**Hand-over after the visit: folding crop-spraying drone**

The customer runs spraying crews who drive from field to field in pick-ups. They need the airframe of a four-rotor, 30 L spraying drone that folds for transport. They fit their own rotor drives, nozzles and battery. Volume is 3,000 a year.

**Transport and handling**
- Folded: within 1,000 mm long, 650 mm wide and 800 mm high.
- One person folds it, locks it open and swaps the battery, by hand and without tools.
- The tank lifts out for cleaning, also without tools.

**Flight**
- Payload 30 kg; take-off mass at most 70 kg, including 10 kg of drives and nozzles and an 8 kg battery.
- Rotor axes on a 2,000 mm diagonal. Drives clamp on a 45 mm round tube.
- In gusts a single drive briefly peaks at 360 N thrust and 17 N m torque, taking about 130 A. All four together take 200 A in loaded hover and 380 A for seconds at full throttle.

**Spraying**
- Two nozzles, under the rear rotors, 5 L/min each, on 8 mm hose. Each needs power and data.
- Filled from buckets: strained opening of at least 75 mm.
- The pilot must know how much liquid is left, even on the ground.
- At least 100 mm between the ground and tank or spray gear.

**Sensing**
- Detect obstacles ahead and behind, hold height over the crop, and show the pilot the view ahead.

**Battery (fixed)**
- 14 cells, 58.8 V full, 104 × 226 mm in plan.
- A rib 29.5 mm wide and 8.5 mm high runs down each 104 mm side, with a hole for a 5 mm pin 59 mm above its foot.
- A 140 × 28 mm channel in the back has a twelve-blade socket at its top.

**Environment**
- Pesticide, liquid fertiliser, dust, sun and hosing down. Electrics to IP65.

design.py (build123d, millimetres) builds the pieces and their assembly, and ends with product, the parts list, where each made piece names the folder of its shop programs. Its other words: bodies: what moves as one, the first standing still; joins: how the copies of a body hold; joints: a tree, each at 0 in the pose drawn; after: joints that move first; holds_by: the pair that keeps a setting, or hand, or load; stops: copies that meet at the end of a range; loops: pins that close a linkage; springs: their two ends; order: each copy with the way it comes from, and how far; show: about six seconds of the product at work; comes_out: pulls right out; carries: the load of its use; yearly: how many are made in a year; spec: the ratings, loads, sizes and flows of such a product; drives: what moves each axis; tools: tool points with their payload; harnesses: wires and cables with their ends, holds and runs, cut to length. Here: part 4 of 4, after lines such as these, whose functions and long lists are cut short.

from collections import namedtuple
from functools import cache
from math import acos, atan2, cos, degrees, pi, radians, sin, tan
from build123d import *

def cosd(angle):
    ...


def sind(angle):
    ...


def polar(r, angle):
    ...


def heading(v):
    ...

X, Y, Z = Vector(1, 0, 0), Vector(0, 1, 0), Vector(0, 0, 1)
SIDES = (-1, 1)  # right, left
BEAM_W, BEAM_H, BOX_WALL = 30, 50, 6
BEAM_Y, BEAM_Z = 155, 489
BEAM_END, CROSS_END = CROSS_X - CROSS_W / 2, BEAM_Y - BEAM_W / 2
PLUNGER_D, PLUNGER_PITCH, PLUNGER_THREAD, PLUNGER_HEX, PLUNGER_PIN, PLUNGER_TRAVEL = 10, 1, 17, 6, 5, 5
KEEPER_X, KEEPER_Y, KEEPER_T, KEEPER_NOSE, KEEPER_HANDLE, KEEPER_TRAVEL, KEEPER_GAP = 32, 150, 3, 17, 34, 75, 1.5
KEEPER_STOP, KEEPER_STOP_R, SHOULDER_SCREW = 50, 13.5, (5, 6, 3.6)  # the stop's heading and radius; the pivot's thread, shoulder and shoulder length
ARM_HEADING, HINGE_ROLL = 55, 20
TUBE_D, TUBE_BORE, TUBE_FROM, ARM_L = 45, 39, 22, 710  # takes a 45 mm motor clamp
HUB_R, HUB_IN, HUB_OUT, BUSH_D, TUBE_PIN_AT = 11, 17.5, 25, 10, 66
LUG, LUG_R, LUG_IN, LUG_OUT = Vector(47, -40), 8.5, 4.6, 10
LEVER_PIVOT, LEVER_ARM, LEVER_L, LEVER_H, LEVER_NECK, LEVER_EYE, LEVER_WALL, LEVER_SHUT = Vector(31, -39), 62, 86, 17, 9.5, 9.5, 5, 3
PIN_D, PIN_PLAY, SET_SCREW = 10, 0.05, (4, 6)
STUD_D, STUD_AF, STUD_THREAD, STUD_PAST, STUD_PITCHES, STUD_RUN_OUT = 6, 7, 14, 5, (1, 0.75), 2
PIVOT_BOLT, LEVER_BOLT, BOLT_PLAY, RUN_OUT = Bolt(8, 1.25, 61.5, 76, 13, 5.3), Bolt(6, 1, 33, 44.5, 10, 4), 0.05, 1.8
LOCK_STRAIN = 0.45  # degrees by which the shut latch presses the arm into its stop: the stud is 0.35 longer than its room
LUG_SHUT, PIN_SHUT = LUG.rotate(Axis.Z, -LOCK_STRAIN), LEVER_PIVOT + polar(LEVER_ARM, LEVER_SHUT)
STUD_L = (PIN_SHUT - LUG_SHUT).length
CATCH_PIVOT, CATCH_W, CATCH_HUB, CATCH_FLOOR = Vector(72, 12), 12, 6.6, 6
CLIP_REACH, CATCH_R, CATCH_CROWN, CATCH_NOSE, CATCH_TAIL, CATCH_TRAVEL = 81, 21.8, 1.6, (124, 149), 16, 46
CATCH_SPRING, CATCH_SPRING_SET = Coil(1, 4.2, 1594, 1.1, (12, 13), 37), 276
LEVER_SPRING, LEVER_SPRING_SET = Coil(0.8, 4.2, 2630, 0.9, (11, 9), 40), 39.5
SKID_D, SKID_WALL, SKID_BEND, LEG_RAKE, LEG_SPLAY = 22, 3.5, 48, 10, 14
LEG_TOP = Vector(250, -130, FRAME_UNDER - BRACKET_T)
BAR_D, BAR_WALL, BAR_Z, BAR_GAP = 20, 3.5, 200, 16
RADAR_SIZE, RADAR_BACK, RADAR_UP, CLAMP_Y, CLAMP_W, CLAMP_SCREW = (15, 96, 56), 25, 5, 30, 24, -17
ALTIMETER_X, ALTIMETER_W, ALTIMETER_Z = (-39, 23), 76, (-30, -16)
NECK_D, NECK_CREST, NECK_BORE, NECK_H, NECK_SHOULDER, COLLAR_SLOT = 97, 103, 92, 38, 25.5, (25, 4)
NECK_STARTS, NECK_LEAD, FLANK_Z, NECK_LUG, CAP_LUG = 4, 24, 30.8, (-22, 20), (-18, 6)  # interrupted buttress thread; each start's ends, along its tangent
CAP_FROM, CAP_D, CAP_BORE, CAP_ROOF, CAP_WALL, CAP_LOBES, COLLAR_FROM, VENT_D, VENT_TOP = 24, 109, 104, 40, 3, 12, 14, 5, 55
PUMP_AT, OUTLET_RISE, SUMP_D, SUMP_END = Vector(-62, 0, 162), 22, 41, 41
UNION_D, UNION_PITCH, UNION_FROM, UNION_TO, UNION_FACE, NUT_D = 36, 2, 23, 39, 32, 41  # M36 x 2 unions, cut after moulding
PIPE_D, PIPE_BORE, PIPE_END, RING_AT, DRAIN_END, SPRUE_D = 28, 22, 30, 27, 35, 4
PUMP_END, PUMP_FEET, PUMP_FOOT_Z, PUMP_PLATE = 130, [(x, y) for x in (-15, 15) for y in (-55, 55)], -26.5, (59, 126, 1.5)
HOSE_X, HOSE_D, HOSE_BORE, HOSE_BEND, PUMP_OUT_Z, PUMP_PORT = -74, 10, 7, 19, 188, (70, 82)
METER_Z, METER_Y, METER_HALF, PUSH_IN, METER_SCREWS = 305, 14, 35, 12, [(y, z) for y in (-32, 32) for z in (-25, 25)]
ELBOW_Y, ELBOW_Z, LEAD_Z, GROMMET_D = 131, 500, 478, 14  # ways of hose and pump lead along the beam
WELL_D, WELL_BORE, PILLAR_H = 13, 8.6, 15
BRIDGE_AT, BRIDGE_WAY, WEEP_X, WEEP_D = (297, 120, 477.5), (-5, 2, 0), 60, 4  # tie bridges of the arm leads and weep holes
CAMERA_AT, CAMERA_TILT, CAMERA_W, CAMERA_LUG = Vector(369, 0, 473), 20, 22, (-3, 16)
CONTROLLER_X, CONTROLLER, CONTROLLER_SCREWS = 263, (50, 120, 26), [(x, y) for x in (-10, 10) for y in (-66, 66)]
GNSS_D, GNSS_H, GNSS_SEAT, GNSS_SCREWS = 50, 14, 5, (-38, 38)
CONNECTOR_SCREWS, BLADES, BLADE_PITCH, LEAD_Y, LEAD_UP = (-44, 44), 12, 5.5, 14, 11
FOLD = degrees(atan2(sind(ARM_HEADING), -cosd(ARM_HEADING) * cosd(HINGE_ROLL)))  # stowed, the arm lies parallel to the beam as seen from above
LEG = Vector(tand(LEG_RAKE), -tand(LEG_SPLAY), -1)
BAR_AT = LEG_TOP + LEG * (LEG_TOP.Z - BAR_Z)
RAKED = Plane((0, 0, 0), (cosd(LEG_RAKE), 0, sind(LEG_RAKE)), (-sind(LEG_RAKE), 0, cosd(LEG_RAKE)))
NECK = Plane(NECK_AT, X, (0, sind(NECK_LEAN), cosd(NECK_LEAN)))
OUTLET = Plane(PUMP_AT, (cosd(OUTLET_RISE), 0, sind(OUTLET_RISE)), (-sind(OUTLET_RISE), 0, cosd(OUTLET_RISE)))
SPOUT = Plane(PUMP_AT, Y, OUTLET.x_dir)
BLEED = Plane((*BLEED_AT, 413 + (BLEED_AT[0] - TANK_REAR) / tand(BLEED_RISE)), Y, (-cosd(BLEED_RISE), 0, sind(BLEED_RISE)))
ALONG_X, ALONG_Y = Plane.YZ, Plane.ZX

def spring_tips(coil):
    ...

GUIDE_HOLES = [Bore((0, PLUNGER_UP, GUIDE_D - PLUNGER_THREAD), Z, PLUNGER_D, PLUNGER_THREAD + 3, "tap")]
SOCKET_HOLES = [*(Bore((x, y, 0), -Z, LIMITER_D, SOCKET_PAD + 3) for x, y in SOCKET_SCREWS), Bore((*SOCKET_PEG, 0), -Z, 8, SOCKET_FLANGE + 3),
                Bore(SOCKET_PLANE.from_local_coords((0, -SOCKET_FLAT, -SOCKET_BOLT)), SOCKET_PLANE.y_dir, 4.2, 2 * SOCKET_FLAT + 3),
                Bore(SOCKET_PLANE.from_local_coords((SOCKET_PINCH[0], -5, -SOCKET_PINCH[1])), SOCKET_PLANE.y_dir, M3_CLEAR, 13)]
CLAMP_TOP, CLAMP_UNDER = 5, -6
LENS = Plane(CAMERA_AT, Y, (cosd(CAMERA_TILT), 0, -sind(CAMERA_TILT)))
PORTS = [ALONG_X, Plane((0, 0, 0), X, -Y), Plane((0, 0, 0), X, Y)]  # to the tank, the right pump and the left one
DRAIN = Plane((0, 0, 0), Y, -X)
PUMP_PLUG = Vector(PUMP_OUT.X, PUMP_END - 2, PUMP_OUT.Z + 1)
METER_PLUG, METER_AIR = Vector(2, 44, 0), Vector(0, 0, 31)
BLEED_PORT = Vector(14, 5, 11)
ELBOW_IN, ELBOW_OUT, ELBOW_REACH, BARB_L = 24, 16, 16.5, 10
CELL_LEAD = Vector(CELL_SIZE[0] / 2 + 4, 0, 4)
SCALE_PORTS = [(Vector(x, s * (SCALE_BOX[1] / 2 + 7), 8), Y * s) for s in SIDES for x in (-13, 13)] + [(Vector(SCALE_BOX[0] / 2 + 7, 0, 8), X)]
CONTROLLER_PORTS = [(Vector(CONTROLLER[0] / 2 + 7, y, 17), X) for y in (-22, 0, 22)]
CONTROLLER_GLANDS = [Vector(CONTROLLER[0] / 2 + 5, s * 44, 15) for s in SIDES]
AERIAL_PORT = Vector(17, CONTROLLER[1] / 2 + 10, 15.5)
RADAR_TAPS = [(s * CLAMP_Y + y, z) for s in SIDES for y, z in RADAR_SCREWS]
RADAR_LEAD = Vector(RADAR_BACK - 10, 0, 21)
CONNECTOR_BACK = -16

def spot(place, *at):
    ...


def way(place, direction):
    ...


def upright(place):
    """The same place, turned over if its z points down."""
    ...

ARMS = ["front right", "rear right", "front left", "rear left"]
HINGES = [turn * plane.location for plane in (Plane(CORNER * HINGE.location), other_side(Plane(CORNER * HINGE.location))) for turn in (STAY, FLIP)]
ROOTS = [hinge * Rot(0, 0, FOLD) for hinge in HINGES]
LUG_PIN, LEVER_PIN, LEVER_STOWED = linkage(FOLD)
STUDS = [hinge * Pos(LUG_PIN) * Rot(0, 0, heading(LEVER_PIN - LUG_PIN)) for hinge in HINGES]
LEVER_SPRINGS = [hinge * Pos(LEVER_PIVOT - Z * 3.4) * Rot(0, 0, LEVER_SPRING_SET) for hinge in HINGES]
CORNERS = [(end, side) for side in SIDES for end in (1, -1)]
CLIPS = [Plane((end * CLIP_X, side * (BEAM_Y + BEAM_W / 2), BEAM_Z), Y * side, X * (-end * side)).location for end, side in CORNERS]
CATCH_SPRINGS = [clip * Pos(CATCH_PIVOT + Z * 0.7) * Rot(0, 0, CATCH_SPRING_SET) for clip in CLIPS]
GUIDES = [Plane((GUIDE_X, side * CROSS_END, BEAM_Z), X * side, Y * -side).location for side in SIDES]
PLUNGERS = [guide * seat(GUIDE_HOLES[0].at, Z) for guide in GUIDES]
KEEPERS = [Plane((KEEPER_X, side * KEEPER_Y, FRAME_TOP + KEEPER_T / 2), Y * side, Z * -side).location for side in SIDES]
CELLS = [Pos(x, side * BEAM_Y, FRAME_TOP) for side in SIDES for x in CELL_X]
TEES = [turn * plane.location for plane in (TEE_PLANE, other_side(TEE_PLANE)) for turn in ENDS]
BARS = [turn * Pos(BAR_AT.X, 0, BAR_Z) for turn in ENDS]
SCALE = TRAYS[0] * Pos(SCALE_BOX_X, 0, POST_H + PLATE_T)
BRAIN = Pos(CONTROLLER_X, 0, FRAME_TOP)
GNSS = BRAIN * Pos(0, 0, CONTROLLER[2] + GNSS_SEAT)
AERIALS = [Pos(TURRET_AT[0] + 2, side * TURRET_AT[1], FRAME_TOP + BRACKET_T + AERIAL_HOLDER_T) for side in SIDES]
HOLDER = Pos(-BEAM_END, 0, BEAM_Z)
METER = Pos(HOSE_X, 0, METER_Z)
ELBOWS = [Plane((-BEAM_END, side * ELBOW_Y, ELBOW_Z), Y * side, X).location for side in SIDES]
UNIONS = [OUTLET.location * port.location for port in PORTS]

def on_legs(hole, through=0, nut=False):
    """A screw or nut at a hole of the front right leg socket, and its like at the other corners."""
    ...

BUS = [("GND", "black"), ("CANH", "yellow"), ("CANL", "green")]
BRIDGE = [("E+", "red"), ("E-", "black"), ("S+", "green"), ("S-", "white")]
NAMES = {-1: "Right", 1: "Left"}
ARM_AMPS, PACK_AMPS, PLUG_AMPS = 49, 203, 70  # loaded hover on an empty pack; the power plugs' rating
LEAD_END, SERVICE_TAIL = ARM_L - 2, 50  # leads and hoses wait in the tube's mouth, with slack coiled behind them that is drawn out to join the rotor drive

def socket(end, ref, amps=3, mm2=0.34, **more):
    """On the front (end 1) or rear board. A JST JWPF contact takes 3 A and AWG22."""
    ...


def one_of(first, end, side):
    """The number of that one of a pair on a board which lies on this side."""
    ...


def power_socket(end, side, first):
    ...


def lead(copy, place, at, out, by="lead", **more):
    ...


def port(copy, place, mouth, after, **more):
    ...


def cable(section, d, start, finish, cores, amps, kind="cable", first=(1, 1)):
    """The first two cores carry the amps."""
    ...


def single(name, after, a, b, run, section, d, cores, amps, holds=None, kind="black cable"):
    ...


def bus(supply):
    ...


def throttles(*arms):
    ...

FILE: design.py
def at_corner(end, side, *points):
    return [Vector(end * x, side * y, z) for x, y, z in points]


def through_joint(k, high, phase):
    """The way past the pivot bolt and the tube pin, the slack that lies in a helix in the tube, and the open end."""
    up = 1 if way(HINGES[k], Z).Z > 0 else -1
    points = [spot(ROOTS[k], x, y, up * high) for x, y in ((-9, 36), (8, 12), (30, 2 + 8 * cosd(phase)), (TUBE_PIN_AT, 20 * cosd(phase)))]
    coil = [polar(10, phase + 60 * n) + Z * (105 + 24 * n) for n in range(25)]
    tip = polar(7, phase)
    return points + [spot(ROOTS[k], p.Z, p.X, up * p.Y) for p in coil], {"by": "open", "body": f"{ARMS[k]} arm", "at": spot(ROOTS[k], LEAD_END, tip.X, up * tip.Y), "out": way(ROOTS[k], -X)}


def arm_harness(k, end, side):
    at = lambda *points: at_corner(end, side, *points)
    joint, tip = through_joint(k, -3 * (end < 0), -60)
    bridge, along, heel, outward = at(BRIDGE_AT, BRIDGE_WAY, (260, 153, 484), (-1, 4, 0))
    signal = at((292, 38, 509), (306, 58, 500), (320, 80, 492), (324, 96, 488)) if end > 0 else at((344, 42, 510), (336, 70, 500), (328, 95, 490))
    harness = {"name": f"{ARMS[k].capitalize()} arm", "after": f"Pivot nut-{k + 1}",
               "ends": {"power": power_socket(end, side, 3), "signal": socket(end, one_of(7, end, side)), "tip": tip},
               "holds": {"y": {"at": at((317, 107, 484))[0], "along": at((-1, 1, 0))[0]}, "tie": {"tie": "Nose pan-1" if end > 0 else "Tail pan-1", "at": bridge + Z * 6.3, "along": along},
                         "heel": {"by": "glue", "on": f"{NAMES[side]} fork-{1 + (end < 0)}", "at": heel, "along": outward}},  # the tie takes the pull; silicone keeps the braid off the heel's edges
               "runs": [["power", 34, "y"], ["signal", 115, *signal, "y"], {"via": ["y", 24, "tie", 55, *at((272, 131, 484)), "heel", 757 + SERVICE_TAIL, *joint, "tip"], "cover": "braid"}],
               "wires": [["GND", "power.1", "tip.1", "AWG8 silicone black", ARM_AMPS], ["VBAT", "power.2", "tip.2", "AWG8 silicone red", ARM_AMPS]],
               "cables": [cable(0.14, 3, "signal", "tip", throttles(k + 1), 0.01, "screened flex cable", (1 if end > 0 else 5, 3))]}
    if end < 0:
        harness["cables"].append(cable(0.25, 4.2, "signal", "tip", bus(f"AUX{one_of(1, end, side)}"), 1.1, "flex cable", (1, 5)))  # to the nozzle
    return harness


def along_beam(side, *points):
    return at_corner(-1, side, *points) + at_corner(1, side, *points)[::-1]


def extension(side):
    return {"name": f"{NAMES[side]} extension", "after": "Tray screw-8", "ends": {"rear": power_socket(-1, side, 5), "front": power_socket(1, side, 5)},
            "runs": [["rear", 684, *along_beam(side, (297, 100, 480), (272, 113, 484), (250, 135, 485), (234, 153, 486), (200, BEAM_Y, 484), (70, BEAM_Y, 482)), "front"]],
            "wires": [["GND", "rear.1", "front.1", "AWG8 silicone black", ARM_AMPS + 1], ["VBAT", "rear.2", "front.2", "AWG8 silicone red", ARM_AMPS + 1]]}


def signal_link():
    run = [865, *along_beam(-1, (287, 12, 511), (281, 40, 506), (279, 78, 498), (268, 98, 494), (246, 122, 489), (241, 144, 491), (225, 151, 497), (200, BEAM_Y, 498))]
    return single("Signal link", "Tray screw-8", socket(-1, 11), socket(1, 11), run, 0.14, 4.2, throttles(2, 4) + BUS[1:], 0.01, kind="screened flex cable")


def battery_lead(side, net, colour):
    """Soldered into the board before it is potted."""
    blades = lead("Battery connector-1", HOLDER, (CONNECTOR_BACK, side * LEAD_Y, BEAM_H / 2 + LEAD_UP), -X, "screw", amps=300, mm2=70, after="Shelf screw-4")
    return {"name": f"Battery lead, {colour}", "after": "Distribution board-1", "ends": {"blades": blades, "board": {"board": "Distribution board-1", "ref": f"J{one_of(1, -1, side)}", "out": Z}},
            "runs": [["blades", 112, (-290, side * LEAD_Y, 524), (-322, side * LEAD_Y, 507), "board"]], "wires": [[net, "blades.1", "board.1", f"AWG0 silicone {colour}", PACK_AMPS]]}


def pump_lead(side):
    """It stays on the frame: with the plugs of pumps and meter and the two riser hoses pulled, the tank lifts out."""
    at = lambda *points: at_corner(-1, side, *points)
    holds = {"beam": {"by": "tape", "on": f"{NAMES[side]} beam-1", "at": Vector(-146, side * (CROSS_END - 2.3), LEAD_Z), "along": -X}}
    run = [325, *at((74, 146, 370), (76, 143, 424), (88, 136, 455), (115, ELBOW_Y + 4, LEAD_Z)), "beam", 255, *at((BEAM_END + 6, ELBOW_Y + 1.6, LEAD_Z), (256, 118, 475), (268, 98, 481), (279, 78, 492), (285, 52, 510), (288, 36, 510))]
    pump = lead(f"{NAMES[side]} pump-1", Pos(PUMP_AT), (PUMP_PLUG.X, side * PUMP_PLUG.Y, PUMP_PLUG.Z), Y * side, "M12 4", exit=Z)
    return single(f"{NAMES[side]} pump lead", "@tank", pump, socket(-1, one_of(12, -1, side), fitted_in_place=True), run, 0.34, 4.4, bus(f"AUX{one_of(1, -1, side)}"), 2.2, holds, "grey cable")


def meter_lead():
    run = [485, *at_corner(-1, 1, (73, 66, 350), (82, 100, 388), (90, 124, 432), (100, 128, 462), (125, ELBOW_Y - 2, LEAD_Z), (200, ELBOW_Y - 1, LEAD_Z), (BEAM_END + 6, ELBOW_Y - 2, LEAD_Z), (260, 118, 473), (271, 98, 476), (280, 84, 484), (296, 56, 504), (302, 38, 510))]
    meter = lead("Flow meter-1", METER, METER_PLUG, Y, "M8 4", exit=Z)
    return single("Meter lead", "@tank", meter, socket(-1, one_of(9, -1, 1), fitted_in_place=True), run, 0.14, 3.4, bus("+12V"), 0.03)


def radar_lead(name, copy, end, side, start, free, points):
    """Tied along the crossbar and up the inside of a leg."""
    at, bar = lambda *points: at_corner(end, side, *points), 1 + (end < 0)
    legs = [LEG_TOP + LEG * (LEG_TOP.Z - z) + Y * (SKID_D / 2 + 2.5) for z in (275, 375)]
    holds = {"bar": {"tie": f"Crossbar-{bar}", "at": at((BAR_AT.X, 115, BAR_Z + BAR_D / 2 + 2))[0], "along": Y * side},
             **{f"leg {k}": {"tie": f"Skid-{1 + (side > 0)}", "at": at((p.X, -p.Y, p.Z))[0], "along": at((-LEG.X, LEG.Y, 1))[0]} for k, p in enumerate(legs, 1)}}
    run = [free, *at(*((BAR_AT.X + x, y, BAR_Z + z) for x, y, z in points)), "bar", 105, *at((292, 160, 226)), "leg 1", 106, "leg 2", 225, *at((260, 105, 415), (264, 76, 447), (278, 72, 463), (284, 62, 487), (296, 50, 503), (302, 37, 508))]
    return single(name, "Socket screw-12", lead(copy, *start), socket(end, one_of(9, end, side), fitted_in_place=True), run, 0.14, 3.4, bus("+12V"), 0.2, holds)


def cell_lead(k, side, front):
    """A rear cell's lead is taped along the beam's inner face, under the keeper and the tank's lug."""
    holds = {} if front else {"beam": {"by": "tape", "on": f"{NAMES[side]} beam-1", "at": Vector(KEEPER_X, side * (CROSS_END - 1.7), BEAM_Z), "along": X}}
    aft = [] if front else [85, *at_corner(1, side, (-10, 141, 517), (2, 137.5, 498)), "beam", 340, *at_corner(1, side, (88, 137, 496), (150, 137, 516))]
    y = 4 * front
    run = [*(aft or [240]), *at_corner(1, side, (188, 145.5 + y, 524), (230, 133 + y, 525), (266, 116 + y, 526), (305 + 5 * y, 95 + y, 520))]
    return single(f"Load cell lead {k}", "Cell screw-8", lead(f"Load cell-{k}", CELLS[k - 1], CELL_LEAD, X), port("Weighing box-1", SCALE, SCALE_PORTS[(side + 1) + front], "Plate screw-6"), run, 0.08, 3, BRIDGE, 0.01, holds)


def controller_lead(name, side, ref, cores, size, amps):
    """Twisted pairs, which leave the flight controller through a gland."""
    ends = {"board": socket(1, ref), "unit": lead("Flight controller-1", BRAIN, CONTROLLER_GLANDS[side > 0], X)}
    return {"name": name, "after": "Flight controller-1", "ends": ends, "runs": [{"via": ["board", 80, *at_corner(1, side, (307, 16, 513), (310, 34, 522)), "unit"], "cover": "twisted"}],
            "wires": [[net, f"board.{pin}", f"unit.{pin}", f"{size} silicone {colour}", amps if pin < 3 else 0.01] for pin, (net, colour) in enumerate(cores, 1)]}


def controller_leads():
    last = "Satellite antenna-1"
    ports = [port("Flight controller-1", BRAIN, mouth, last) for mouth in CONTROLLER_PORTS]
    return [controller_lead("Controller supply", -1, 12, bus("AUX1"), "AWG24", 0.3), controller_lead("Throttle lead", 1, 13, throttles(1, 2, 3, 4), "AWG26", 0.01),
            single("Satellite antenna lead", last, lead(last, GNSS, (GNSS_D / 2 + 4, 0, 4), X), ports[0], [85, (325, 0, 549), (341, -11, 540)], 0.08, 3, bus("+5V"), 0.1),
            single("Weighing lead", last, port("Weighing box-1", SCALE, SCALE_PORTS[4], last, exit=-Y), ports[1], [110, (370, -36, 522), (354, -24, 530), (346, -4, 531)], 0.08, 3, bus("+5V"), 0.1),
            single("Camera lead", "@equipment", lead("Camera-1", LENS.location, (CAMERA_W / 2, -3, 2), X), ports[2], [140, (372, 42, 480), (373, 52, 505), (360, 36, 528)], 0.08, 3, [("+12V", "red"), ("GND", "black"), ("VIDEO+", "white"), ("VIDEO-", "blue")], 0.17),
            *({"name": f"{NAMES[side]} aerial lead", "after": "Flight controller-1",
               "ends": {"a": lead(f"Aerial-{k}", place, (-4, -side * 9.5, 7), Y * -side), "b": lead("Flight controller-1", BRAIN, (AERIAL_PORT.X, side * AERIAL_PORT.Y, AERIAL_PORT.Z), Y * side, "SMA")},
               "runs": [["a", 50, "b"]], "cables": [{"kind": "coax RG178", "d": 1.8, "from": "a", "to": "b", "amps": 0.01}]} for k, (side, place) in enumerate(zip(SIDES, AERIALS), 1))]


def hose_run(name, after, a, b, run, d, bore):
    return {"name": name, "after": after, "ends": {"a": a, "b": b}, "runs": [["a", *run, "b"]], "cables": [{"kind": f"clear PU hose {d}x{bore}", "d": d, "from": "a", "to": "b"}]}


def hoses(k, side):
    joint, tip = through_joint(2 * k - 1, 9, 120)
    elbow = f"Hose elbow-{k}", ELBOWS[k - 1]
    riser = [361, *at_corner(-1, side, (74, 27, 380), (74, 72, 391), (74, 119, 402), (74, ELBOW_Y, 445), (86, ELBOW_Y, 489), (125, ELBOW_Y, ELBOW_Z))]
    return [hose_run(f"{NAMES[side]} riser hose", "@tank", lead("Flow meter-1", METER, (0, side * METER_Y, METER_HALF), Z, "fitting"), lead(*elbow, Z * ELBOW_OUT, Z, "fitting"), riser, HOSE_D, HOSE_BORE),
            hose_run(f"{NAMES[side]} arm hose", f"Pivot nut-{2 * k}", lead(*elbow, (ELBOW_REACH, 0, -ELBOW_IN), X, "fitting"), tip, [757 + SERVICE_TAIL, *joint], 8, 6)]


def harnesses():
    radars = [(place * RAKED.location, RADAR_LEAD, -X) for place in BARS]
    over_clamp = [(-4, 18, 20), (-2, 50, 17)]
    bleed = hose_run("Bleed hose", "Meter screw-4", lead("Flow meter-1", METER, METER_AIR, Z, "fitting"), lead("Bleed cock-1", BLEED.location, BLEED_PORT, X, "fitting"), [115, (HOSE_X - 2, -2, 390)], 4, 2.5)
    return [*(arm_harness(k, *corner) for k, corner in enumerate(CORNERS)), *map(extension, SIDES), signal_link(), battery_lead(1, "VBAT", "red"), battery_lead(-1, "GND", "black"),
            *(hose for k, side in enumerate(SIDES, 1) for hose in hoses(k, side)), bleed, *map(pump_lead, SIDES), meter_lead(),
            radar_lead("Front radar lead", "Obstacle radar-1", 1, 1, radars[0], 128, over_clamp), radar_lead("Rear radar lead", "Obstacle radar-2", -1, -1, radars[1], 128, over_clamp),
            radar_lead("Height radar lead", "Height radar-1", 1, -1, (BARS[0], (-8, -ALTIMETER_W / 2, -21), -Y), 92, [(-12, 65, -8), (-10, 88, 8)]),
            *(cell_lead(k, side, end > 0) for k, (end, side) in enumerate(CORNERS, 1)), *controller_leads()]


# ---------------------------------------------------------------- Product


def copies(name, count, first=1):
    return [f"{name}-{k}" for k in range(first, first + count)]


def made(material, finish, *names, **more):
    return {name: {"folder": name.lower().replace(" ", "_"), "material": material, "finish": finish, **more} for name in names}


def standard(size, *names, finish="stainless steel", locked=False):
    return {name: {"bought": f"{size} A2" + " with locking patch" * locked, "finish": finish} for name in names}


def unit(name, grams, finish="black plastic", material="plastic", **more):
    return {"bought": name, "grams": grams, "finish": finish, "material": material, **more}


def thread(male, d, pitch, plane, z0, z1):
    return {"male": male, "d": d, "pitch": pitch, "from": plane.from_local_coords((0, 0, z0)), "to": plane.from_local_coords((0, 0, z1))}


def bolt_thread(bolt):
    return [thread(True, bolt.d, bolt.pitch, Plane.XY, -bolt.length, -bolt.shank - RUN_OUT)]


def tapped(d, places, along, depth):
    return [thread(False, d, {3: 0.5, 4: 0.7}[d], Plane(Vector(at), z_dir=along), 0, depth) for at in places]


def put(names, direction, travel=40, **more):
    return {"put": [names] if isinstance(names, str) else names, "from": direction, "travel": travel, **more}


def each(name, places, direction=Z, travel=30, first=1):
    """One step a copy, each along its own axis."""
    return [put(f"{name}-{k}", way(place, direction), travel) for k, place in enumerate(places, first)]


def group(name, first, steps):
    return {"group": name, "steps": [{"put": [first]}, *steps]}


def all_arms(joint, to, seconds):
    return {"move": {f"{arm} {joint}": to for arm in ARMS}, "seconds": seconds}


def locks(share, seconds):
    """Tank keepers and battery locks: 1 is open."""
    return {"move": {f"{name} {joint}": share * travel for _, name in HANDS for joint, travel in (("tank keeper", KEEPER_TRAVEL), ("battery lock", PLUNGER_TRAVEL))}, "seconds": seconds}


def catch_steps(k, place):
    along = way(place, Z)
    return [group(f"catch {k}", f"Arm catch-{k}", [put(f"Catch spring-{k}", along, 10)]),
            put(f"@catch {k}", way(place, X), 60), {"put": [f"Catch screw-{k}"], "path": [along * 31, way(place, X * 100 - Y * 40)]}, put(f"Catch nut-{k}", -along, 10)]


def arm_steps(k, hinge, root, link, clip):
    axis, up, tube, stud = way(hinge, Z), way(upright(hinge), Z), way(root, X), way(link, X)
    return [group(f"arm {k}", f"Arm root-{k}", [put(f"Pivot bush-{2 * k - 1}", axis, 15), put(f"Pivot bush-{2 * k}", -axis, 15), put(f"Cable ring-{k}", tube, 70), put(f"Arm tube-{k}", tube, 70),
                                                put(copies("Stop pad", 2, 2 * k - 1), way(root, -Y), 15), put(f"Tube pin-{k}", up, 60), put(f"Lug pin-{k}", up, 30), put(f"Latch stud-{k}", stud, 15)]),
            put(f"@arm {k}", way(root, -Y), 120), put(f"Pivot bolt-{k}", up, 80), put(f"Pivot washer-{k}", -up, 15), put(f"Pivot nut-{k}", -up, 15),
            put(f"Lever spring-{k}", way(hinge, -Y), 30), group(f"lever {k}", f"Latch lever-{k}", [put(f"Lever pin-{k}", up, 25)]), put(f"@lever {k}", stud, 60),
            put(f"Lever bolt-{k}", up, 55), put(f"Lever washer-{k}", -up, 15), put(f"Lever nut-{k}", -up, 15), put(f"Set screw-{k}", up, 15), *catch_steps(k, clip)]


def gear_steps():
    legs = [Vector(end * LEG.X, -side * LEG.Y, LEG.Z).normalized() for end, side in CORNERS]
    bolts, steps, skids = on_legs(SOCKET_HOLES[4]), [], []
    for s in (1, 2):
        fitted = [{"put": [foot], "along": f"Skid-{s}"} for foot in copies("Foot", 2, 2 * s - 1)]
        for k in (2 * s - 1, 2 * s):
            out = way(bolts[k - 1], Z)
            steps.append(group(f"socket {k}", LEG_SOCKETS[k - 1], [put(copies("Compression limiter", 3, 3 * k - 2), -Z, 15)]))
            fitted += [put(f"@socket {k}", -legs[k - 1], 60), put([f"Leg bolt-{k}", f"Pinch screw-{k}"], out, 45), put([f"Leg nut-{k}", f"Pinch nut-{k}"], -out, 12)]
        skids.append(group(f"skid {s}", f"Skid-{s}", fitted))
        ahead = way(BARS[s - 1], RAKED.x_dir)
        steps.append(group(f"bar {s}", f"Crossbar-{s}", [*(put(f"Radar clamp-{2 * s - 1 + k}", way(BARS[s - 1], Y * side), 180) for k, side in enumerate(SIDES)), put(f"Obstacle radar-{s}", ahead), put(copies("Radar screw", 4, 4 * s - 3), -ahead, 15),
                                                       *([put("Height radar-1", -Z), put(copies("Clamp screw", 2), Z)] if s == 1 else [put(copies("Clamp screw", 2, 3), Z), put(copies("Clamp nut", 2), -Z, 15)])]))
    tees = lambda *numbers: [put(names, way(TEES[k - 1], Z * s), 20) for k in numbers for s, half in zip(SIDES, "BA") for names in (f"Tee half {half}-{k}", copies("Tee screw", 2, 6 * k - 2 - 3 * (s < 0)))]
    screws = [put(f"Tee screw-{6 * k - 3 * (s < 0)}", way(place, Z * s), 15) for k, place in enumerate(TEES, 1) for s in SIDES]
    for skid, numbers in zip(skids, ((1, 4), (2, 3))):
        skid["steps"] += tees(*numbers)
    return [*steps, *skids, group("landing gear", "@skid 1", [put("@bar 1", Y, 50), put("@bar 2", Y, 50), put("@skid 2", Y, 50), *screws]), put("@landing gear", -Z, 60),
            put(copies("Socket screw", 12), -Z, 100)]


def tank_steps():
    ports, drain = [way(place, Z) for place in UNIONS], -OUTLET.x_dir
    return [*(group(f"pump {k}", name, []) | {"steps": [{"put": [name, f"Pump rotor-{k}"]}, put(f"Pump hose-{k}", ports[k], 15)]} for k, name in ((1, "Right pump-1"), (2, "Left pump-1"))),
            group("pumps", "Manifold-1", [*each("Union nut", UNIONS), {"put": copies("Snap ring", 3), "in_place": "opened"}, *each("Union gasket", UNIONS), put("Union gasket-4", drain), put("Drain cap-1", drain),
                                          put("@pump 1", ports[1]), put("@pump 2", ports[2]), put("Pump plate-1", -OUTLET.z_dir), put(copies("Pump screw", 4), -OUTLET.z_dir, 15)]),
            group("cap", "Filler cap-1", [put("Vent valve-1", -NECK.z_dir, 40), put("Cap gasket-1", -NECK.z_dir, 25)]),
            group("tank", "Tank-1", [put(copies("Tank seat", 4), -Z, 20), put("Tank lug-1", -Y, 50), put("Tank lug-2", Y, 50), put("Filler neck-1", NECK.z_dir), put("Outlet spigot-1", drain), put(copies("Tank insert", 4), -X, 15), put("Bleed cock-1", BLEED.z_dir, 15), put("@pumps", drain, 25), put("Flow meter-1", Z, 20), put(copies("Meter screw", 4), -X, 15),
                                     put("Strainer-1", NECK.z_dir, 70), put("@cap", NECK.z_dir, 16, lead=NECK_LEAD, at=NECK.origin)]),
            put("@tank", Z, 560)]  # with the keepers turned open


def tray_steps(k, pan, board, resin):
    return [group(f"tray {k}", f"Radar bracket-{k}", [put(pan, -Z, 80), put(copies("Pan screw", 4, 4 * k - 3), Z, 15), put(board, Z, 50), put(copies("Board screw", 4, 4 * k - 3), Z, 15), {"put": [resin], "in_place": "poured"}]),
            put(f"@tray {k}", -Z, 80), put(copies("Tray screw", 4, 4 * k - 3), -Z, 15)]


COATED, BLACK, GREY, CLEAR = "#1f1f20 paint", "#1c1c1d plastic", "#6f7476 plastic", "clear"
PUMP = "brushless pump motor with impeller and driver, 60 V 100 W, 6 L/min, 10 mm push-in outlet, M12 socket, IP67"
PLUNGER = "index plunger M10x1, pin 5, travel 5, with rest position"
PUMP_THREADS = [[thread(True, UNION_D, UNION_PITCH, port, UNION_FACE, 42), *tapped(3, [OUTLET.from_local_coords((x, y, PUMP_FOOT_Z)) - PUMP_AT for x, y in PUMP_FEET if y * side > 0], OUTLET.z_dir, 8)] for side, port in zip(SIDES, PORTS[1:])]
LATCH_TRAVEL = heading(PIN_SHUT - LUG_SHUT) + LOCK_STRAIN - (heading(LEVER_PIN - LUG_PIN) - FOLD)  # of the stud on the arm, from stowed to locked
OVER_CENTRE = STUD_L + (LUG_SHUT - LEVER_PIVOT).length - LEVER_ARM  # by which the latch is strained further before it can open
LATCH_STRAIN = LOCK_STRAIN + degrees(OVER_CENTRE / LUG.cross((LUG_SHUT - LEVER_PIVOT).normalized()).Z)  # degrees by which the arm is drawn into its stop at dead centre
CAP_TURNS = 360 * (NECK_H - CAP_FROM) / NECK_LEAD
FORKS = copies("Right fork", 2) + copies("Left fork", 2)
MEMBERS = 2 * ["Front cross member-1", "Rear cross member-1"]
LEG_SOCKETS = ["Leg socket A-1", "Leg socket B-2", "Leg socket B-1", "Leg socket A-2"]
NUMBERED, HANDS = list(enumerate(ARMS, 1)), [(1, "right"), (2, "left")]
THRUST, ROTOR_TORQUE = 360, 17  # a rotor's peak, in N and N m; 167 N from each rotor hold 68 kg in hover
LIFT = 0.85 * THRUST  # on the fold: the rest lifts the drive and the arm themselves
FOLD_TORQUE = LIFT * ARM_L / 1000 * sind(HINGE_ROLL) + ROTOR_TORQUE * cosd(HINGE_ROLL)

product = {
    "name": "Folding 30 L crop-spraying quadcopter airframe",
    "yearly": 3000,
    "pieces": {
        **made("aluminium 6063-T6", COATED, "Right beam", "Left beam", "Front cross member", "Rear cross member", "Skid", "Crossbar"),
        **made("aluminium A380", COATED, "Corner bracket A", "Corner bracket B", "Right fork", "Left fork", "Arm root", "Latch lever"),
        **made("bolt steel 23MnB4", "zinc steel", "Pivot bolt", threads=bolt_thread(PIVOT_BOLT)),
        **made("bolt steel 23MnB4", "zinc steel", "Lever bolt", threads=bolt_thread(LEVER_BOLT)),
        **made("stainless steel 420", "stainless steel", "Lug pin", threads=[thread(False, STUD_D, STUD_PITCHES[0], ALONG_X, PIN_D / 2, -PIN_D / 2), *tapped(SET_SCREW[0], [Z * LUG_OUT], -Z, LUG_OUT - STUD_D / 2)]),
        **made("stainless steel 420", "stainless steel", "Lever pin", threads=[thread(False, STUD_D, STUD_PITCHES[1], ALONG_X, PIN_D / 2, -PIN_D / 2)]),
        **made("stainless steel 303", "stainless steel", "Latch stud", threads=[thread(True, STUD_D, pitch, Plane.XY, s * (STUD_L / 2 + STUD_PAST - STUD_THREAD + STUD_RUN_OUT), s * (STUD_L / 2 + STUD_PAST)) for s, pitch in zip(SIDES, STUD_PITCHES)]),
        **made("stainless spring steel 301", "stainless steel", "Lever spring", "Catch spring"),
        **made("PA6-GF30", BLACK, "Arm clip", "Arm catch", "Leg socket A", "Leg socket B", "Tee half A", "Tee half B", "Radar clamp", "Camera mount", "Antenna seat", "Aerial holder"),
        **made("PA6-GF30", BLACK, "Battery guide", threads=[thread(False, PLUNGER_D, PLUNGER_PITCH, Plane(GUIDE_HOLES[0].at), 0, PLUNGER_THREAD)]),
        **made("PA6-GF30 V0", BLACK, "Radar bracket", "Connector holder"),
        **made("rubber EPDM", "black rubber", "Foot", "Cable ring", "Vent valve", "Union gasket"),
        **made("TPE", BLACK, "Stop pad"),
        **made("foam", "black rubber", "Cap gasket"),  # closed-cell EPDM
        **made("PC-ABS", GREY, "Nose cover", "Tail cover", "Nose pan", "Tail pan"),
        **made("HDPE", "#c6c6c6 plastic", "Tank"),
        **made("HDPE", BLACK, "Tank seat", "Tank lug", "Filler neck"),
        **made("HDPE", "#c6c6c6 plastic", "Outlet spigot", threads=[thread(True, UNION_D, UNION_PITCH, Plane.XY, 0, SUMP_END - UNION_FACE)]),
        **made("PP", BLACK, "Filler cap"),
        **made("PP", BLACK, "Manifold", threads=[thread(True, UNION_D, UNION_PITCH, DRAIN, 21, DRAIN_END)]),
        **made("PP", BLACK, "Union nut", threads=[thread(False, UNION_D, UNION_PITCH, Plane.XY, RING_AT + 1, UNION_TO)]),
        **made("PP", BLACK, "Drain cap", threads=[thread(False, UNION_D, UNION_PITCH, Plane.XY, UNION_FROM, DRAIN_END + 1)]),
        **made("aluminium 5052-H32", COATED, "Pump plate"),
        **made("stainless steel 304", "blackened steel", "Tank keeper"),
        **made("phenolic laminate", BLACK, "Equipment plate"),
        **made("FR4", BLACK, "Distribution board", "Front board"),
        **standard("ISO7380 M4x8", "Bracket screw", "Controller screw", "Aerial screw", "Shelf screw", "Nose screw", locked=True),
        **standard("ISO7380 M4x8", "Cell screw", finish="blackened steel", locked=True),
        **standard("ISO7380 M4x10", "Clip screw", "Guide screw", "Tray screw", finish="blackened steel", locked=True),
        **standard("ISO7380 M4x12", "Corner screw", locked=True),
        **standard("ISO7380 M4x12", "Meter screw", finish="blackened steel", locked=True),
        **standard("ISO7380 M4x14", "Holder screw", "Connector screw", locked=True),
        **standard("ISO7380 M4x20", "Clamp screw", finish="blackened steel", locked=True),
        **standard("ISO4762 M4x20", "Socket screw", finish="blackened steel", locked=True),
        **standard("ISO4762 M4x6", "Keeper stop", finish="blackened steel", locked=True),
        **standard("ISO4026 M4x6", "Set screw", locked=True),
        **standard("ISO7380 M4x35", "Camera bolt"),
        **standard("ISO7380 M4x40", "Leg bolt", finish="blackened steel"),
        **standard("ISO7380 M3x8", "Pump screw", locked=True),
        **standard("ISO7380 M3x8", "Tee screw", finish="blackened steel", locked=True),
        **standard("ISO7380 M3x10", "Radar screw", "Box screw", "Seat screw", locked=True),
        **standard("ISO7380 M3x16", "Pinch screw", finish="blackened steel"),
        **standard("ISO7380 M3x25", "Catch screw", finish="blackened steel"),
        **standard("TAPPING 2.9x9.5", "Pan screw", "Board screw", "Plate screw", "Cover screw"),
        **standard("ISO10511 M3x0.5", "Catch nut", "Pinch nut", "Box nut", finish="blackened steel"),
        **standard("ISO10511 M4x0.7", "Leg nut", "Clamp nut", "Camera nut", "Connector nut", finish="blackened steel"),
        "Pivot washer": {"bought": "ISO7089 M8", "finish": "stainless steel"},

        **standard("ISO10511 M8x1.25", "Pivot nut"),
        "Lever washer": {"bought": "ISO7089 M6", "finish": "stainless steel"},
        **standard("ISO10511 M6x1", "Lever nut"),
        "Tube pin": unit("slotted spring pin ISO 8752 4 x 50, stainless", 3.1, "stainless steel", "stainless spring steel"),
        "Compression limiter": unit("flanged compression limiter for M4, 6 x 7.5, flange 9, stainless", 1.2, "blackened steel", "stainless steel"),
        "Wave washer": {"bought": "DIN137 M6 A2", "finish": "blackened steel"},
        "Keeper screw": unit("low-head shoulder screw M5, shoulder 6 x 3.6, stainless, with locking patch", 3.4, "blackened steel", "stainless steel", threads=[thread(True, SHOULDER_SCREW[0], 0.8, Plane.XY, 0, -BOX_WALL)]),
        "Plunger body": unit(PLUNGER, 10, "zinc steel", "zinc steel", threads=[thread(True, PLUNGER_D, PLUNGER_PITCH, Plane.XY, -1, -PLUNGER_THREAD)]),
        "Plunger pin": unit(PLUNGER, 10, material="steel pin, blackened, with a pa6 knob"),
        "Pivot bush": unit("flanged composite bush 8 x 10 x 7.5, flange 15", 2.33, "tin-plated steel", "mild steel strip with sintered bronze and PTFE lining"),
        "Cover pillar": unit("brass pillar M4, 15 high, with a stud 10 long", 5.6, "brass", "brass", threads=[thread(True, 4, 0.7, Plane.XY, 0, -10), *tapped(4, [Z * PILLAR_H], -Z, 8)]),
        "Snap ring": unit("round wire snap ring DIN 7993 A28, stainless", 2, "stainless steel", "stainless spring steel", flexible=True),
        "Tank insert": unit("spin-weld boss, polyethylene, round a blind stainless M4 nut", 2, "#c6c6c6 plastic", "HDPE", threads=tapped(4, [Z], -Z, 10.5)),
        "Grommet": unit("rubber grommet for a 14 mm hole, 14 x 10, 6 mm panel", 1, "black rubber", "rubber"),
        "Edge trim": unit("EPDM edge trim for a 6 mm panel, 133 long", 1.7, "black rubber", "rubber"),
        "Arm tube": unit("roll-wrapped 3K carbon fibre tube 45 x 39 x 688, cross drilled", 425, "#242527 plastic", "carbon fibre"),
        "Right pump": unit(PUMP, 290, threads=PUMP_THREADS[0]),
        "Left pump": unit(PUMP, 290, threads=PUMP_THREADS[1]),
        "Pump rotor": unit(PUMP, 55),
        "Pump hose": unit("clear PU hose 10 x 7, bent hot", 9, CLEAR, "polyurethane rubber", flexible=True),
        "Flow meter": unit("twin impeller flow meter 12 V, CAN, 2 x 8 L/min, 10 mm push-in ports, 4 mm air port, M8 socket, IP67", 130),
        "Bleed cock": unit("angled bleed cock with 4 mm push-in port, polyethylene, welded in", 6, material="HDPE"),
        "Hose elbow": unit("barbed bulkhead elbow M12 x 1 for hoses 10 x 7 and 8 x 6, with ear clamps, stainless", 30, "stainless steel", "stainless steel", threads=[thread(True, 12, 1, Plane.XY, -BOX_WALL, ELBOW_OUT - BARB_L - 0.5)]),
        "Elbow nut": unit("thin panel nut M12x1, hexagon 14, 2 thick, brass", 1.1, "nickel", "brass", threads=[thread(False, 12, 1, Plane.XY, 0, 2)]),
        "Strainer": unit("filler strainer basket 92 mm, polypropylene", 20, material="PP"),
        "Load cell": unit("button load cell 50 kg, 5 V bridge, IP67", 70, COATED, "aluminium"),
        "Weighing box": unit("weighing module 5 V, CAN, five M8 sockets, IP67", 60, COATED, "aluminium"),
        "Flight controller": unit("flight controller with regulator, RTK and radio receiver, four PWM outputs, 24 to 100 V 12 W, IP65", 380, COATED, "aluminium", threads=tapped(3, [(0, y, CONTROLLER[2]) for y in GNSS_SCREWS], -Z, 7)),
        "Satellite antenna": unit("GNSS antenna and compass 5 V, CAN, on adhesive foam", 40, "white plastic"),
        "Aerial": unit("helical aerial with coaxial lead", 25, threads=tapped(4, [(0, 0, 0)], Z, 7)),
        "Camera": unit("pilot's camera 12 V 2 W, IP67", 35),
        "Obstacle radar": unit("obstacle radar 77 GHz 12 V 2.5 W, CAN, IP67", 130, threads=tapped(3, [(RADAR_BACK, y, z) for y, z in RADAR_TAPS], X, 8)),
        "Height radar": unit("terrain radar 24 GHz 12 V 1.5 W, CAN, IP67", 95, threads=tapped(4, [(CLAMP_SCREW, s * CLAMP_Y, CLAMP_UNDER) for s in SIDES], -Z, 11)),
        "Battery connector": unit("twelve-blade battery connector 80 V 300 A, 400 A for a minute, with sealed screw terminals, IP65 mated", 150),
        **{name: unit("two-part polyurethane potting resin", 130, material="polyurethane resin") for name in ("Front potting", "Rear potting")},
    },
    "bodies": {
        "frame": ["Right beam-1", "Tank-1", "Filler neck-1", "Strainer-1"],
        **{f"{arm} arm": [f"{name}-{k}" for name in ("Arm root", "Arm tube", "Cable ring", "Tube pin")] + copies("Pivot bush", 2, 2 * k - 1) + copies("Stop pad", 2, 2 * k - 1) for k, arm in NUMBERED},
        **{f"{arm} stud": [f"{name}-{k}" for name in ("Latch stud", "Lug pin", "Set screw", "Lever pin")] for k, arm in NUMBERED},
        **{f"{arm} lever": [f"Latch lever-{k}"] for k, arm in NUMBERED},
        **{f"{arm} catch": [f"Arm catch-{k}"] for k, arm in NUMBERED},
        "right impeller": ["Pump rotor-1"], "left impeller": ["Pump rotor-2"],
        **{f"{name} keeper": [f"Tank keeper-{k}"] for k, name in HANDS},
        **{f"{name} plunger": [f"Plunger pin-{k}"] for k, name in HANDS},
        "cap": ["Filler cap-1", "Vent valve-1", "Cap gasket-1"],
    },
    "joins": [
        *(join for k, _ in NUMBERED for join in ([f"Arm tube-{k}", f"Arm root-{k}", "glue"], [f"Tube pin-{k}", f"Arm root-{k}", "press"], *([bush, f"Arm root-{k}", "press"] for bush in copies("Pivot bush", 2, 2 * k - 1)),
                                                 [f"Foot-{k}", f"Skid-{(k + 1) // 2}", "press"], [f"Radar clamp-{k}", f"Crossbar-{(k + 1) // 2}", "clamp"], [f"Tank seat-{k}", f"Load cell-{k}", "rests"],
                                                 [f"Tank insert-{k}", "Tank-1", "weld"], [f"Tank seat-{k}", "Tank-1", "weld"], [f"Edge trim-{k}", MEMBERS[k - 1], "clamp"])),
        *([pad, f"Arm root-{k // 2 + 1}", "glue"] for k, pad in enumerate(copies("Stop pad", 8))),
        *([limiter, LEG_SOCKETS[k // 3], "press"] for k, limiter in enumerate(copies("Compression limiter", 12))),
        ["Satellite antenna-1", "Antenna seat-1", "glue"], ["Filler neck-1", "Tank-1", "weld"], ["Outlet spigot-1", "Tank-1", "weld"], ["Bleed cock-1", "Tank-1", "weld"], ["Vent valve-1", "Filler cap-1", "snap"],
        ["Cap gasket-1", "Filler cap-1", "press"],  # stretched on the cap's ring
        *([lug, "Tank-1", "weld"] for lug in copies("Tank lug", 2)), ["Front potting-1", "Radar bracket-1", "glue"], ["Rear potting-1", "Radar bracket-2", "glue"],
        ["Pump hose-1", "Right pump-1", "press"], ["Pump hose-2", "Left pump-1", "press"], *([hose, "Flow meter-1", "press"] for hose in copies("Pump hose", 2)),  # each held by a push-in port's collet and O-ring
    ],
    "joints": [
        *(joint for (k, arm), hinge, link, clip in zip(NUMBERED, HINGES, STUDS, CLIPS) for joint in (
            {"name": f"{arm} fold", "type": "hinge", "on": "frame", "moves": f"{arm} arm", "at": hinge.position, "axis": way(hinge, -Z), "range": [0, FOLD + LATCH_STRAIN], "after": {f"{arm} catch": CATCH_TRAVEL}},
            {"name": f"{arm} latch", "type": "hinge", "on": f"{arm} arm", "moves": f"{arm} stud", "at": link.position, "axis": way(hinge, Z), "range": [0, LATCH_TRAVEL], "after": {f"{arm} catch": CATCH_TRAVEL},
             "holds_by": [f"Arm catch-{k}", f"Arm tube-{k}"]},  # these hold the stowed arm; the open one is held by its lever, past dead centre
            {"name": f"{arm} lever", "type": "hinge", "on": "frame", "moves": f"{arm} lever", "at": spot(hinge, LEVER_PIVOT), "axis": way(hinge, -Z)},
            {"name": f"{arm} catch", "type": "hinge", "on": "frame", "moves": f"{arm} catch", "at": spot(clip, CATCH_PIVOT), "axis": way(clip, Z), "range": [0, CATCH_TRAVEL]})),
        *({"name": f"{name} pump", "type": "hinge", "on": "frame", "moves": f"{name} impeller", "at": PUMP_AT + Y * (side * 80), "axis": Y * side} for name, side in zip(("right", "left"), SIDES)),
        *({"name": f"{name} tank keeper", "type": "hinge", "on": "frame", "moves": f"{name} keeper", "at": place.position, "axis": way(place, -Z), "range": [0, KEEPER_TRAVEL],
           "holds_by": [f"Wave washer-{k}", f"Tank keeper-{k}"]} for (k, name), place in zip(HANDS, KEEPERS)),
        *({"name": f"{name} battery lock", "type": "slide", "on": "frame", "moves": f"{name} plunger", "at": place.position, "axis": way(place, Z), "range": [0, PLUNGER_TRAVEL]} for (_, name), place in zip(HANDS, PLUNGERS)),
        {"name": "filler cap", "type": "screw", "on": "frame", "moves": "cap", "at": NECK.from_local_coords((0, 0, NECK_H)), "axis": NECK.z_dir, "pitch": NECK_LEAD, "range": [0, CAP_TURNS], "comes_out": True},
    ],
    "loops": [{"between": [f"{arm} stud", f"{arm} lever"], "at": spot(hinge, LEVER_PIN), "axis": way(hinge, Z)} for arm, hinge in zip(ARMS, HINGES)],
    "stops": [{"joint": f"{arm} {joint}", "at": at, "between": [f"{a}-{k}", f"{b}-{k}"]} for k, arm in NUMBERED for joint, at, a, b in (
        ("latch", 0, "Arm tube", "Arm clip"), ("latch", LATCH_TRAVEL, "Latch lever", "Arm root"), ("catch", 0, "Arm catch", "Arm clip"), ("catch", CATCH_TRAVEL, "Arm catch", "Arm clip"))]
    + [{"joint": f"{name} tank keeper", "at": at, "between": [f"Tank keeper-{k}", f"Keeper stop-{k}"]} for k, name in HANDS for at in (0, KEEPER_TRAVEL)]
    + [{"joint": "filler cap", "at": 0, "between": ["Filler cap-1", "Filler neck-1"]}],
    "springs": [*({"copy": f"Lever spring-{k}", "from": [f"{arm} lever", spot(LEVER_SPRINGS[k - 1], spring_tips(LEVER_SPRING)[0])], "to": ["frame", spot(LEVER_SPRINGS[k - 1], spring_tips(LEVER_SPRING)[1])]} for k, arm in NUMBERED),
                *({"copy": f"Catch spring-{k}", "from": ["frame", spot(CATCH_SPRINGS[k - 1], spring_tips(CATCH_SPRING)[0])], "to": [f"{arm} catch", spot(CATCH_SPRINGS[k - 1], spring_tips(CATCH_SPRING)[1])]} for k, arm in NUMBERED)],
    "drives": [{"joint": f"{name} pump", "by": [f"{name.title()} pump-1", f"Pump rotor-{k}"], "rated": 0.09, "peak": 0.15, "speed": 54000} for k, name in HANDS],
    # Supply. The battery brings its own main switch and short-circuit cut-off, and pulling it isolates the machine. Disarmed by radio, or without its pulses, each drive stops.
    #   VBAT   58.8 V full, 46 V empty. Loaded hover takes 9.3 kW: from an empty pack 203 A through connector and leads, and 49 A through each power plug, extension and arm.
    #          Full throttle, for seconds, takes 1.9 times that: 380 A and 93 A, within the peak ratings of connector (400 A) and plugs (110 A)
    #   AUX1/2 VBAT behind a fuse that breaks 1500 A, and a clamping diode. At the rear, 4 A each: a pump (pump lead) and a nozzle (arm harness); at the front, 1 A: the flight controller
    #   +12V   0.5 A from each board's converter: obstacle radars, height radar, flow meter (radar and meter leads)
    #   From the flight controller: 5 V to satellite antenna and weighing box, which feeds the load cells; 12 V to the camera
    #   PWM1-4 a screened throttle line of its own from the flight controller to each rotor drive: throttle lead, front board, (signal link, rear board,) arm harness
    #   CAN    250 kbit/s, for pumps, nozzles, meter and radars only: 5.4 m of stubs, none over 1 m, where 6 m each are allowed. Each board ends it in 120 ohms
    "harnesses": harnesses(),
    "tools": [{"on": "Tank-1", "at": [65, 0, 480], "payload_kg": 30}],  # the middle of 30 L
    "carries": [{"on": ["Tank-1"], "newtons": 300}, {"on": copies("Battery guide", 2), "newtons": 100}],
    "spec": {
        "size": [880, None, 720], "volts": 58.8,
        "ip": 65,  # the covers only shed spray and drain: the boards are potted, and every unit and plug is sealed by itself
        "grams": 20000,
        "loads": [{"joint": f"{arm} fold", "newton_metres": FOLD_TORQUE} for arm in ARMS],
        "flows": [{"of": "water", "bar": 1, "in": SPOUT.from_local_coords((0, 0, 45)), "out": [HOSE_X, side * METER_Y, METER_Z + METER_HALF - 2], "bore": 5} for side in SIDES],
    },
    "order": [
        group("rear member", "Rear cross member-1", [*({"put": [f"Hose elbow-{k}"], "path": [X * -(ELBOW_OUT + BOX_WALL + 1), Y * (side * 50)]} for k, side in enumerate(SIDES, 1)), put(copies("Elbow nut", 2) + copies("Grommet", 2), X, 20),
                                                     put("Edge trim-2", -Y, 60), put("Edge trim-4", Y, 60)]),
        group("front member", "Front cross member-1", [put("Edge trim-1", -Y, 60), put("Edge trim-3", Y, 60)]),
        {"put": ["Right beam-1"]}, put("Corner bracket B-1", -Z), put("Corner bracket A-2", -Z), put("@front member", Z, 60), put("@rear member", Z, 60),
        put(["Corner bracket A-3", "Corner bracket B-4"], -Z), put("Left beam-1", Z, 60), *({"put": forks, "path": [Z * 6, Y * (side * 60)]} for forks, side in zip((FORKS[:2], FORKS[2:]), SIDES)),
        put(["Corner bracket A-1", "Corner bracket B-2", "Corner bracket B-3", "Corner bracket A-4"], Z),
        put(copies("Bracket screw", 20) + copies("Corner screw", 10) + copies("Cover pillar", 2), Z, 15), put(copies("Bracket screw", 20, 21) + copies("Corner screw", 4, 11), -Z, 15),
        *each("Arm clip", CLIPS, X, 40), *(put(copies("Clip screw", 4, 4 * k - 3), way(place, X), 15) for k, place in enumerate(CLIPS, 1)),
        put(copies("Load cell", 4), Z), put(copies("Cell screw", 8), Z, 20),
        put(copies("Tank keeper", 2), Z), put(copies("Wave washer", 2), Z, 15), put(copies("Keeper screw", 2) + copies("Keeper stop", 2), Z, 20),
        *tray_steps(1, "Nose pan-1", "Front board-1", "Front potting-1"), *tray_steps(2, "Tail pan-1", "Distribution board-1", "Rear potting-1"),
        group("connector", "Connector holder-1", [put("Battery connector-1", Z), put(copies("Connector screw", 2), Z, 15), put(copies("Connector nut", 2), -Z, 10)]), put("@connector", X), put(copies("Shelf screw", 4), X, 15),
        *(step for k in (1, 2) for step in (group(f"aerial {k}", f"Aerial holder-{k}", [put(f"Aerial-{k}", Z), put(f"Aerial screw-{k}", -Z, 15)]), put(f"@aerial {k}", Z))), put(copies("Holder screw", 4), Z, 15),
        *gear_steps(),
        *(step for k, places in enumerate(zip(HINGES, ROOTS, STUDS, CLIPS), 1) for step in arm_steps(k, *places)),
        *tank_steps(),
        *(step for k, place in enumerate(GUIDES, 1) for step in (group(f"guide {k}", f"Battery guide-{k}", [put([f"Plunger body-{k}", f"Plunger pin-{k}"], way(place, -Z), 30)]),
                                                                 put(f"@guide {k}", way(place, Z), 45), put(copies("Guide screw", 2, 2 * k - 1), way(place, Z), 30))),
        group("equipment", "Equipment plate-1", [put("Camera mount-1", -Z), put(copies("Plate screw", 2), Z, 15), put("Camera-1", -Z), put("Camera bolt-1", -Y), put("Camera nut-1", Y, 10),
                                                 put("Weighing box-1", Z), put(copies("Box screw", 2), Z, 15), put(copies("Box nut", 2), -Z, 10)]),
        {"put": ["@equipment"], "path": [LENS.z_dir * -8.4, Z * 90]}, put(copies("Plate screw", 4, 3), Z, 15),
        put("Flight controller-1", Z), put(copies("Controller screw", 4), Z, 15), put("Antenna seat-1", Z), put(copies("Seat screw", 2), Z, 15), put("Satellite antenna-1", Z),
        put(["Nose cover-1", "Tail cover-1"], Z, 110), put(copies("Nose screw", 2) + copies("Cover screw", 4), Z, 50),
    ],
    "show": [all_arms("catch", CATCH_TRAVEL, 0.3), all_arms("latch", LATCH_TRAVEL, 2.5), all_arms("catch", 0, 0.1), locks(1, 0.3), locks(0, 0.3),
             {"move": {"filler cap": CAP_TURNS}, "seconds": 0.5}, {"move": {"filler cap": 0}, "seconds": 0.5},
             {"move": {"right pump": 3600, "left pump": 3600}, "seconds": 1, "steady": True},
             all_arms("catch", CATCH_TRAVEL, 0.1), all_arms("latch", 0, 2), all_arms("catch", 0, 0.2)],
}
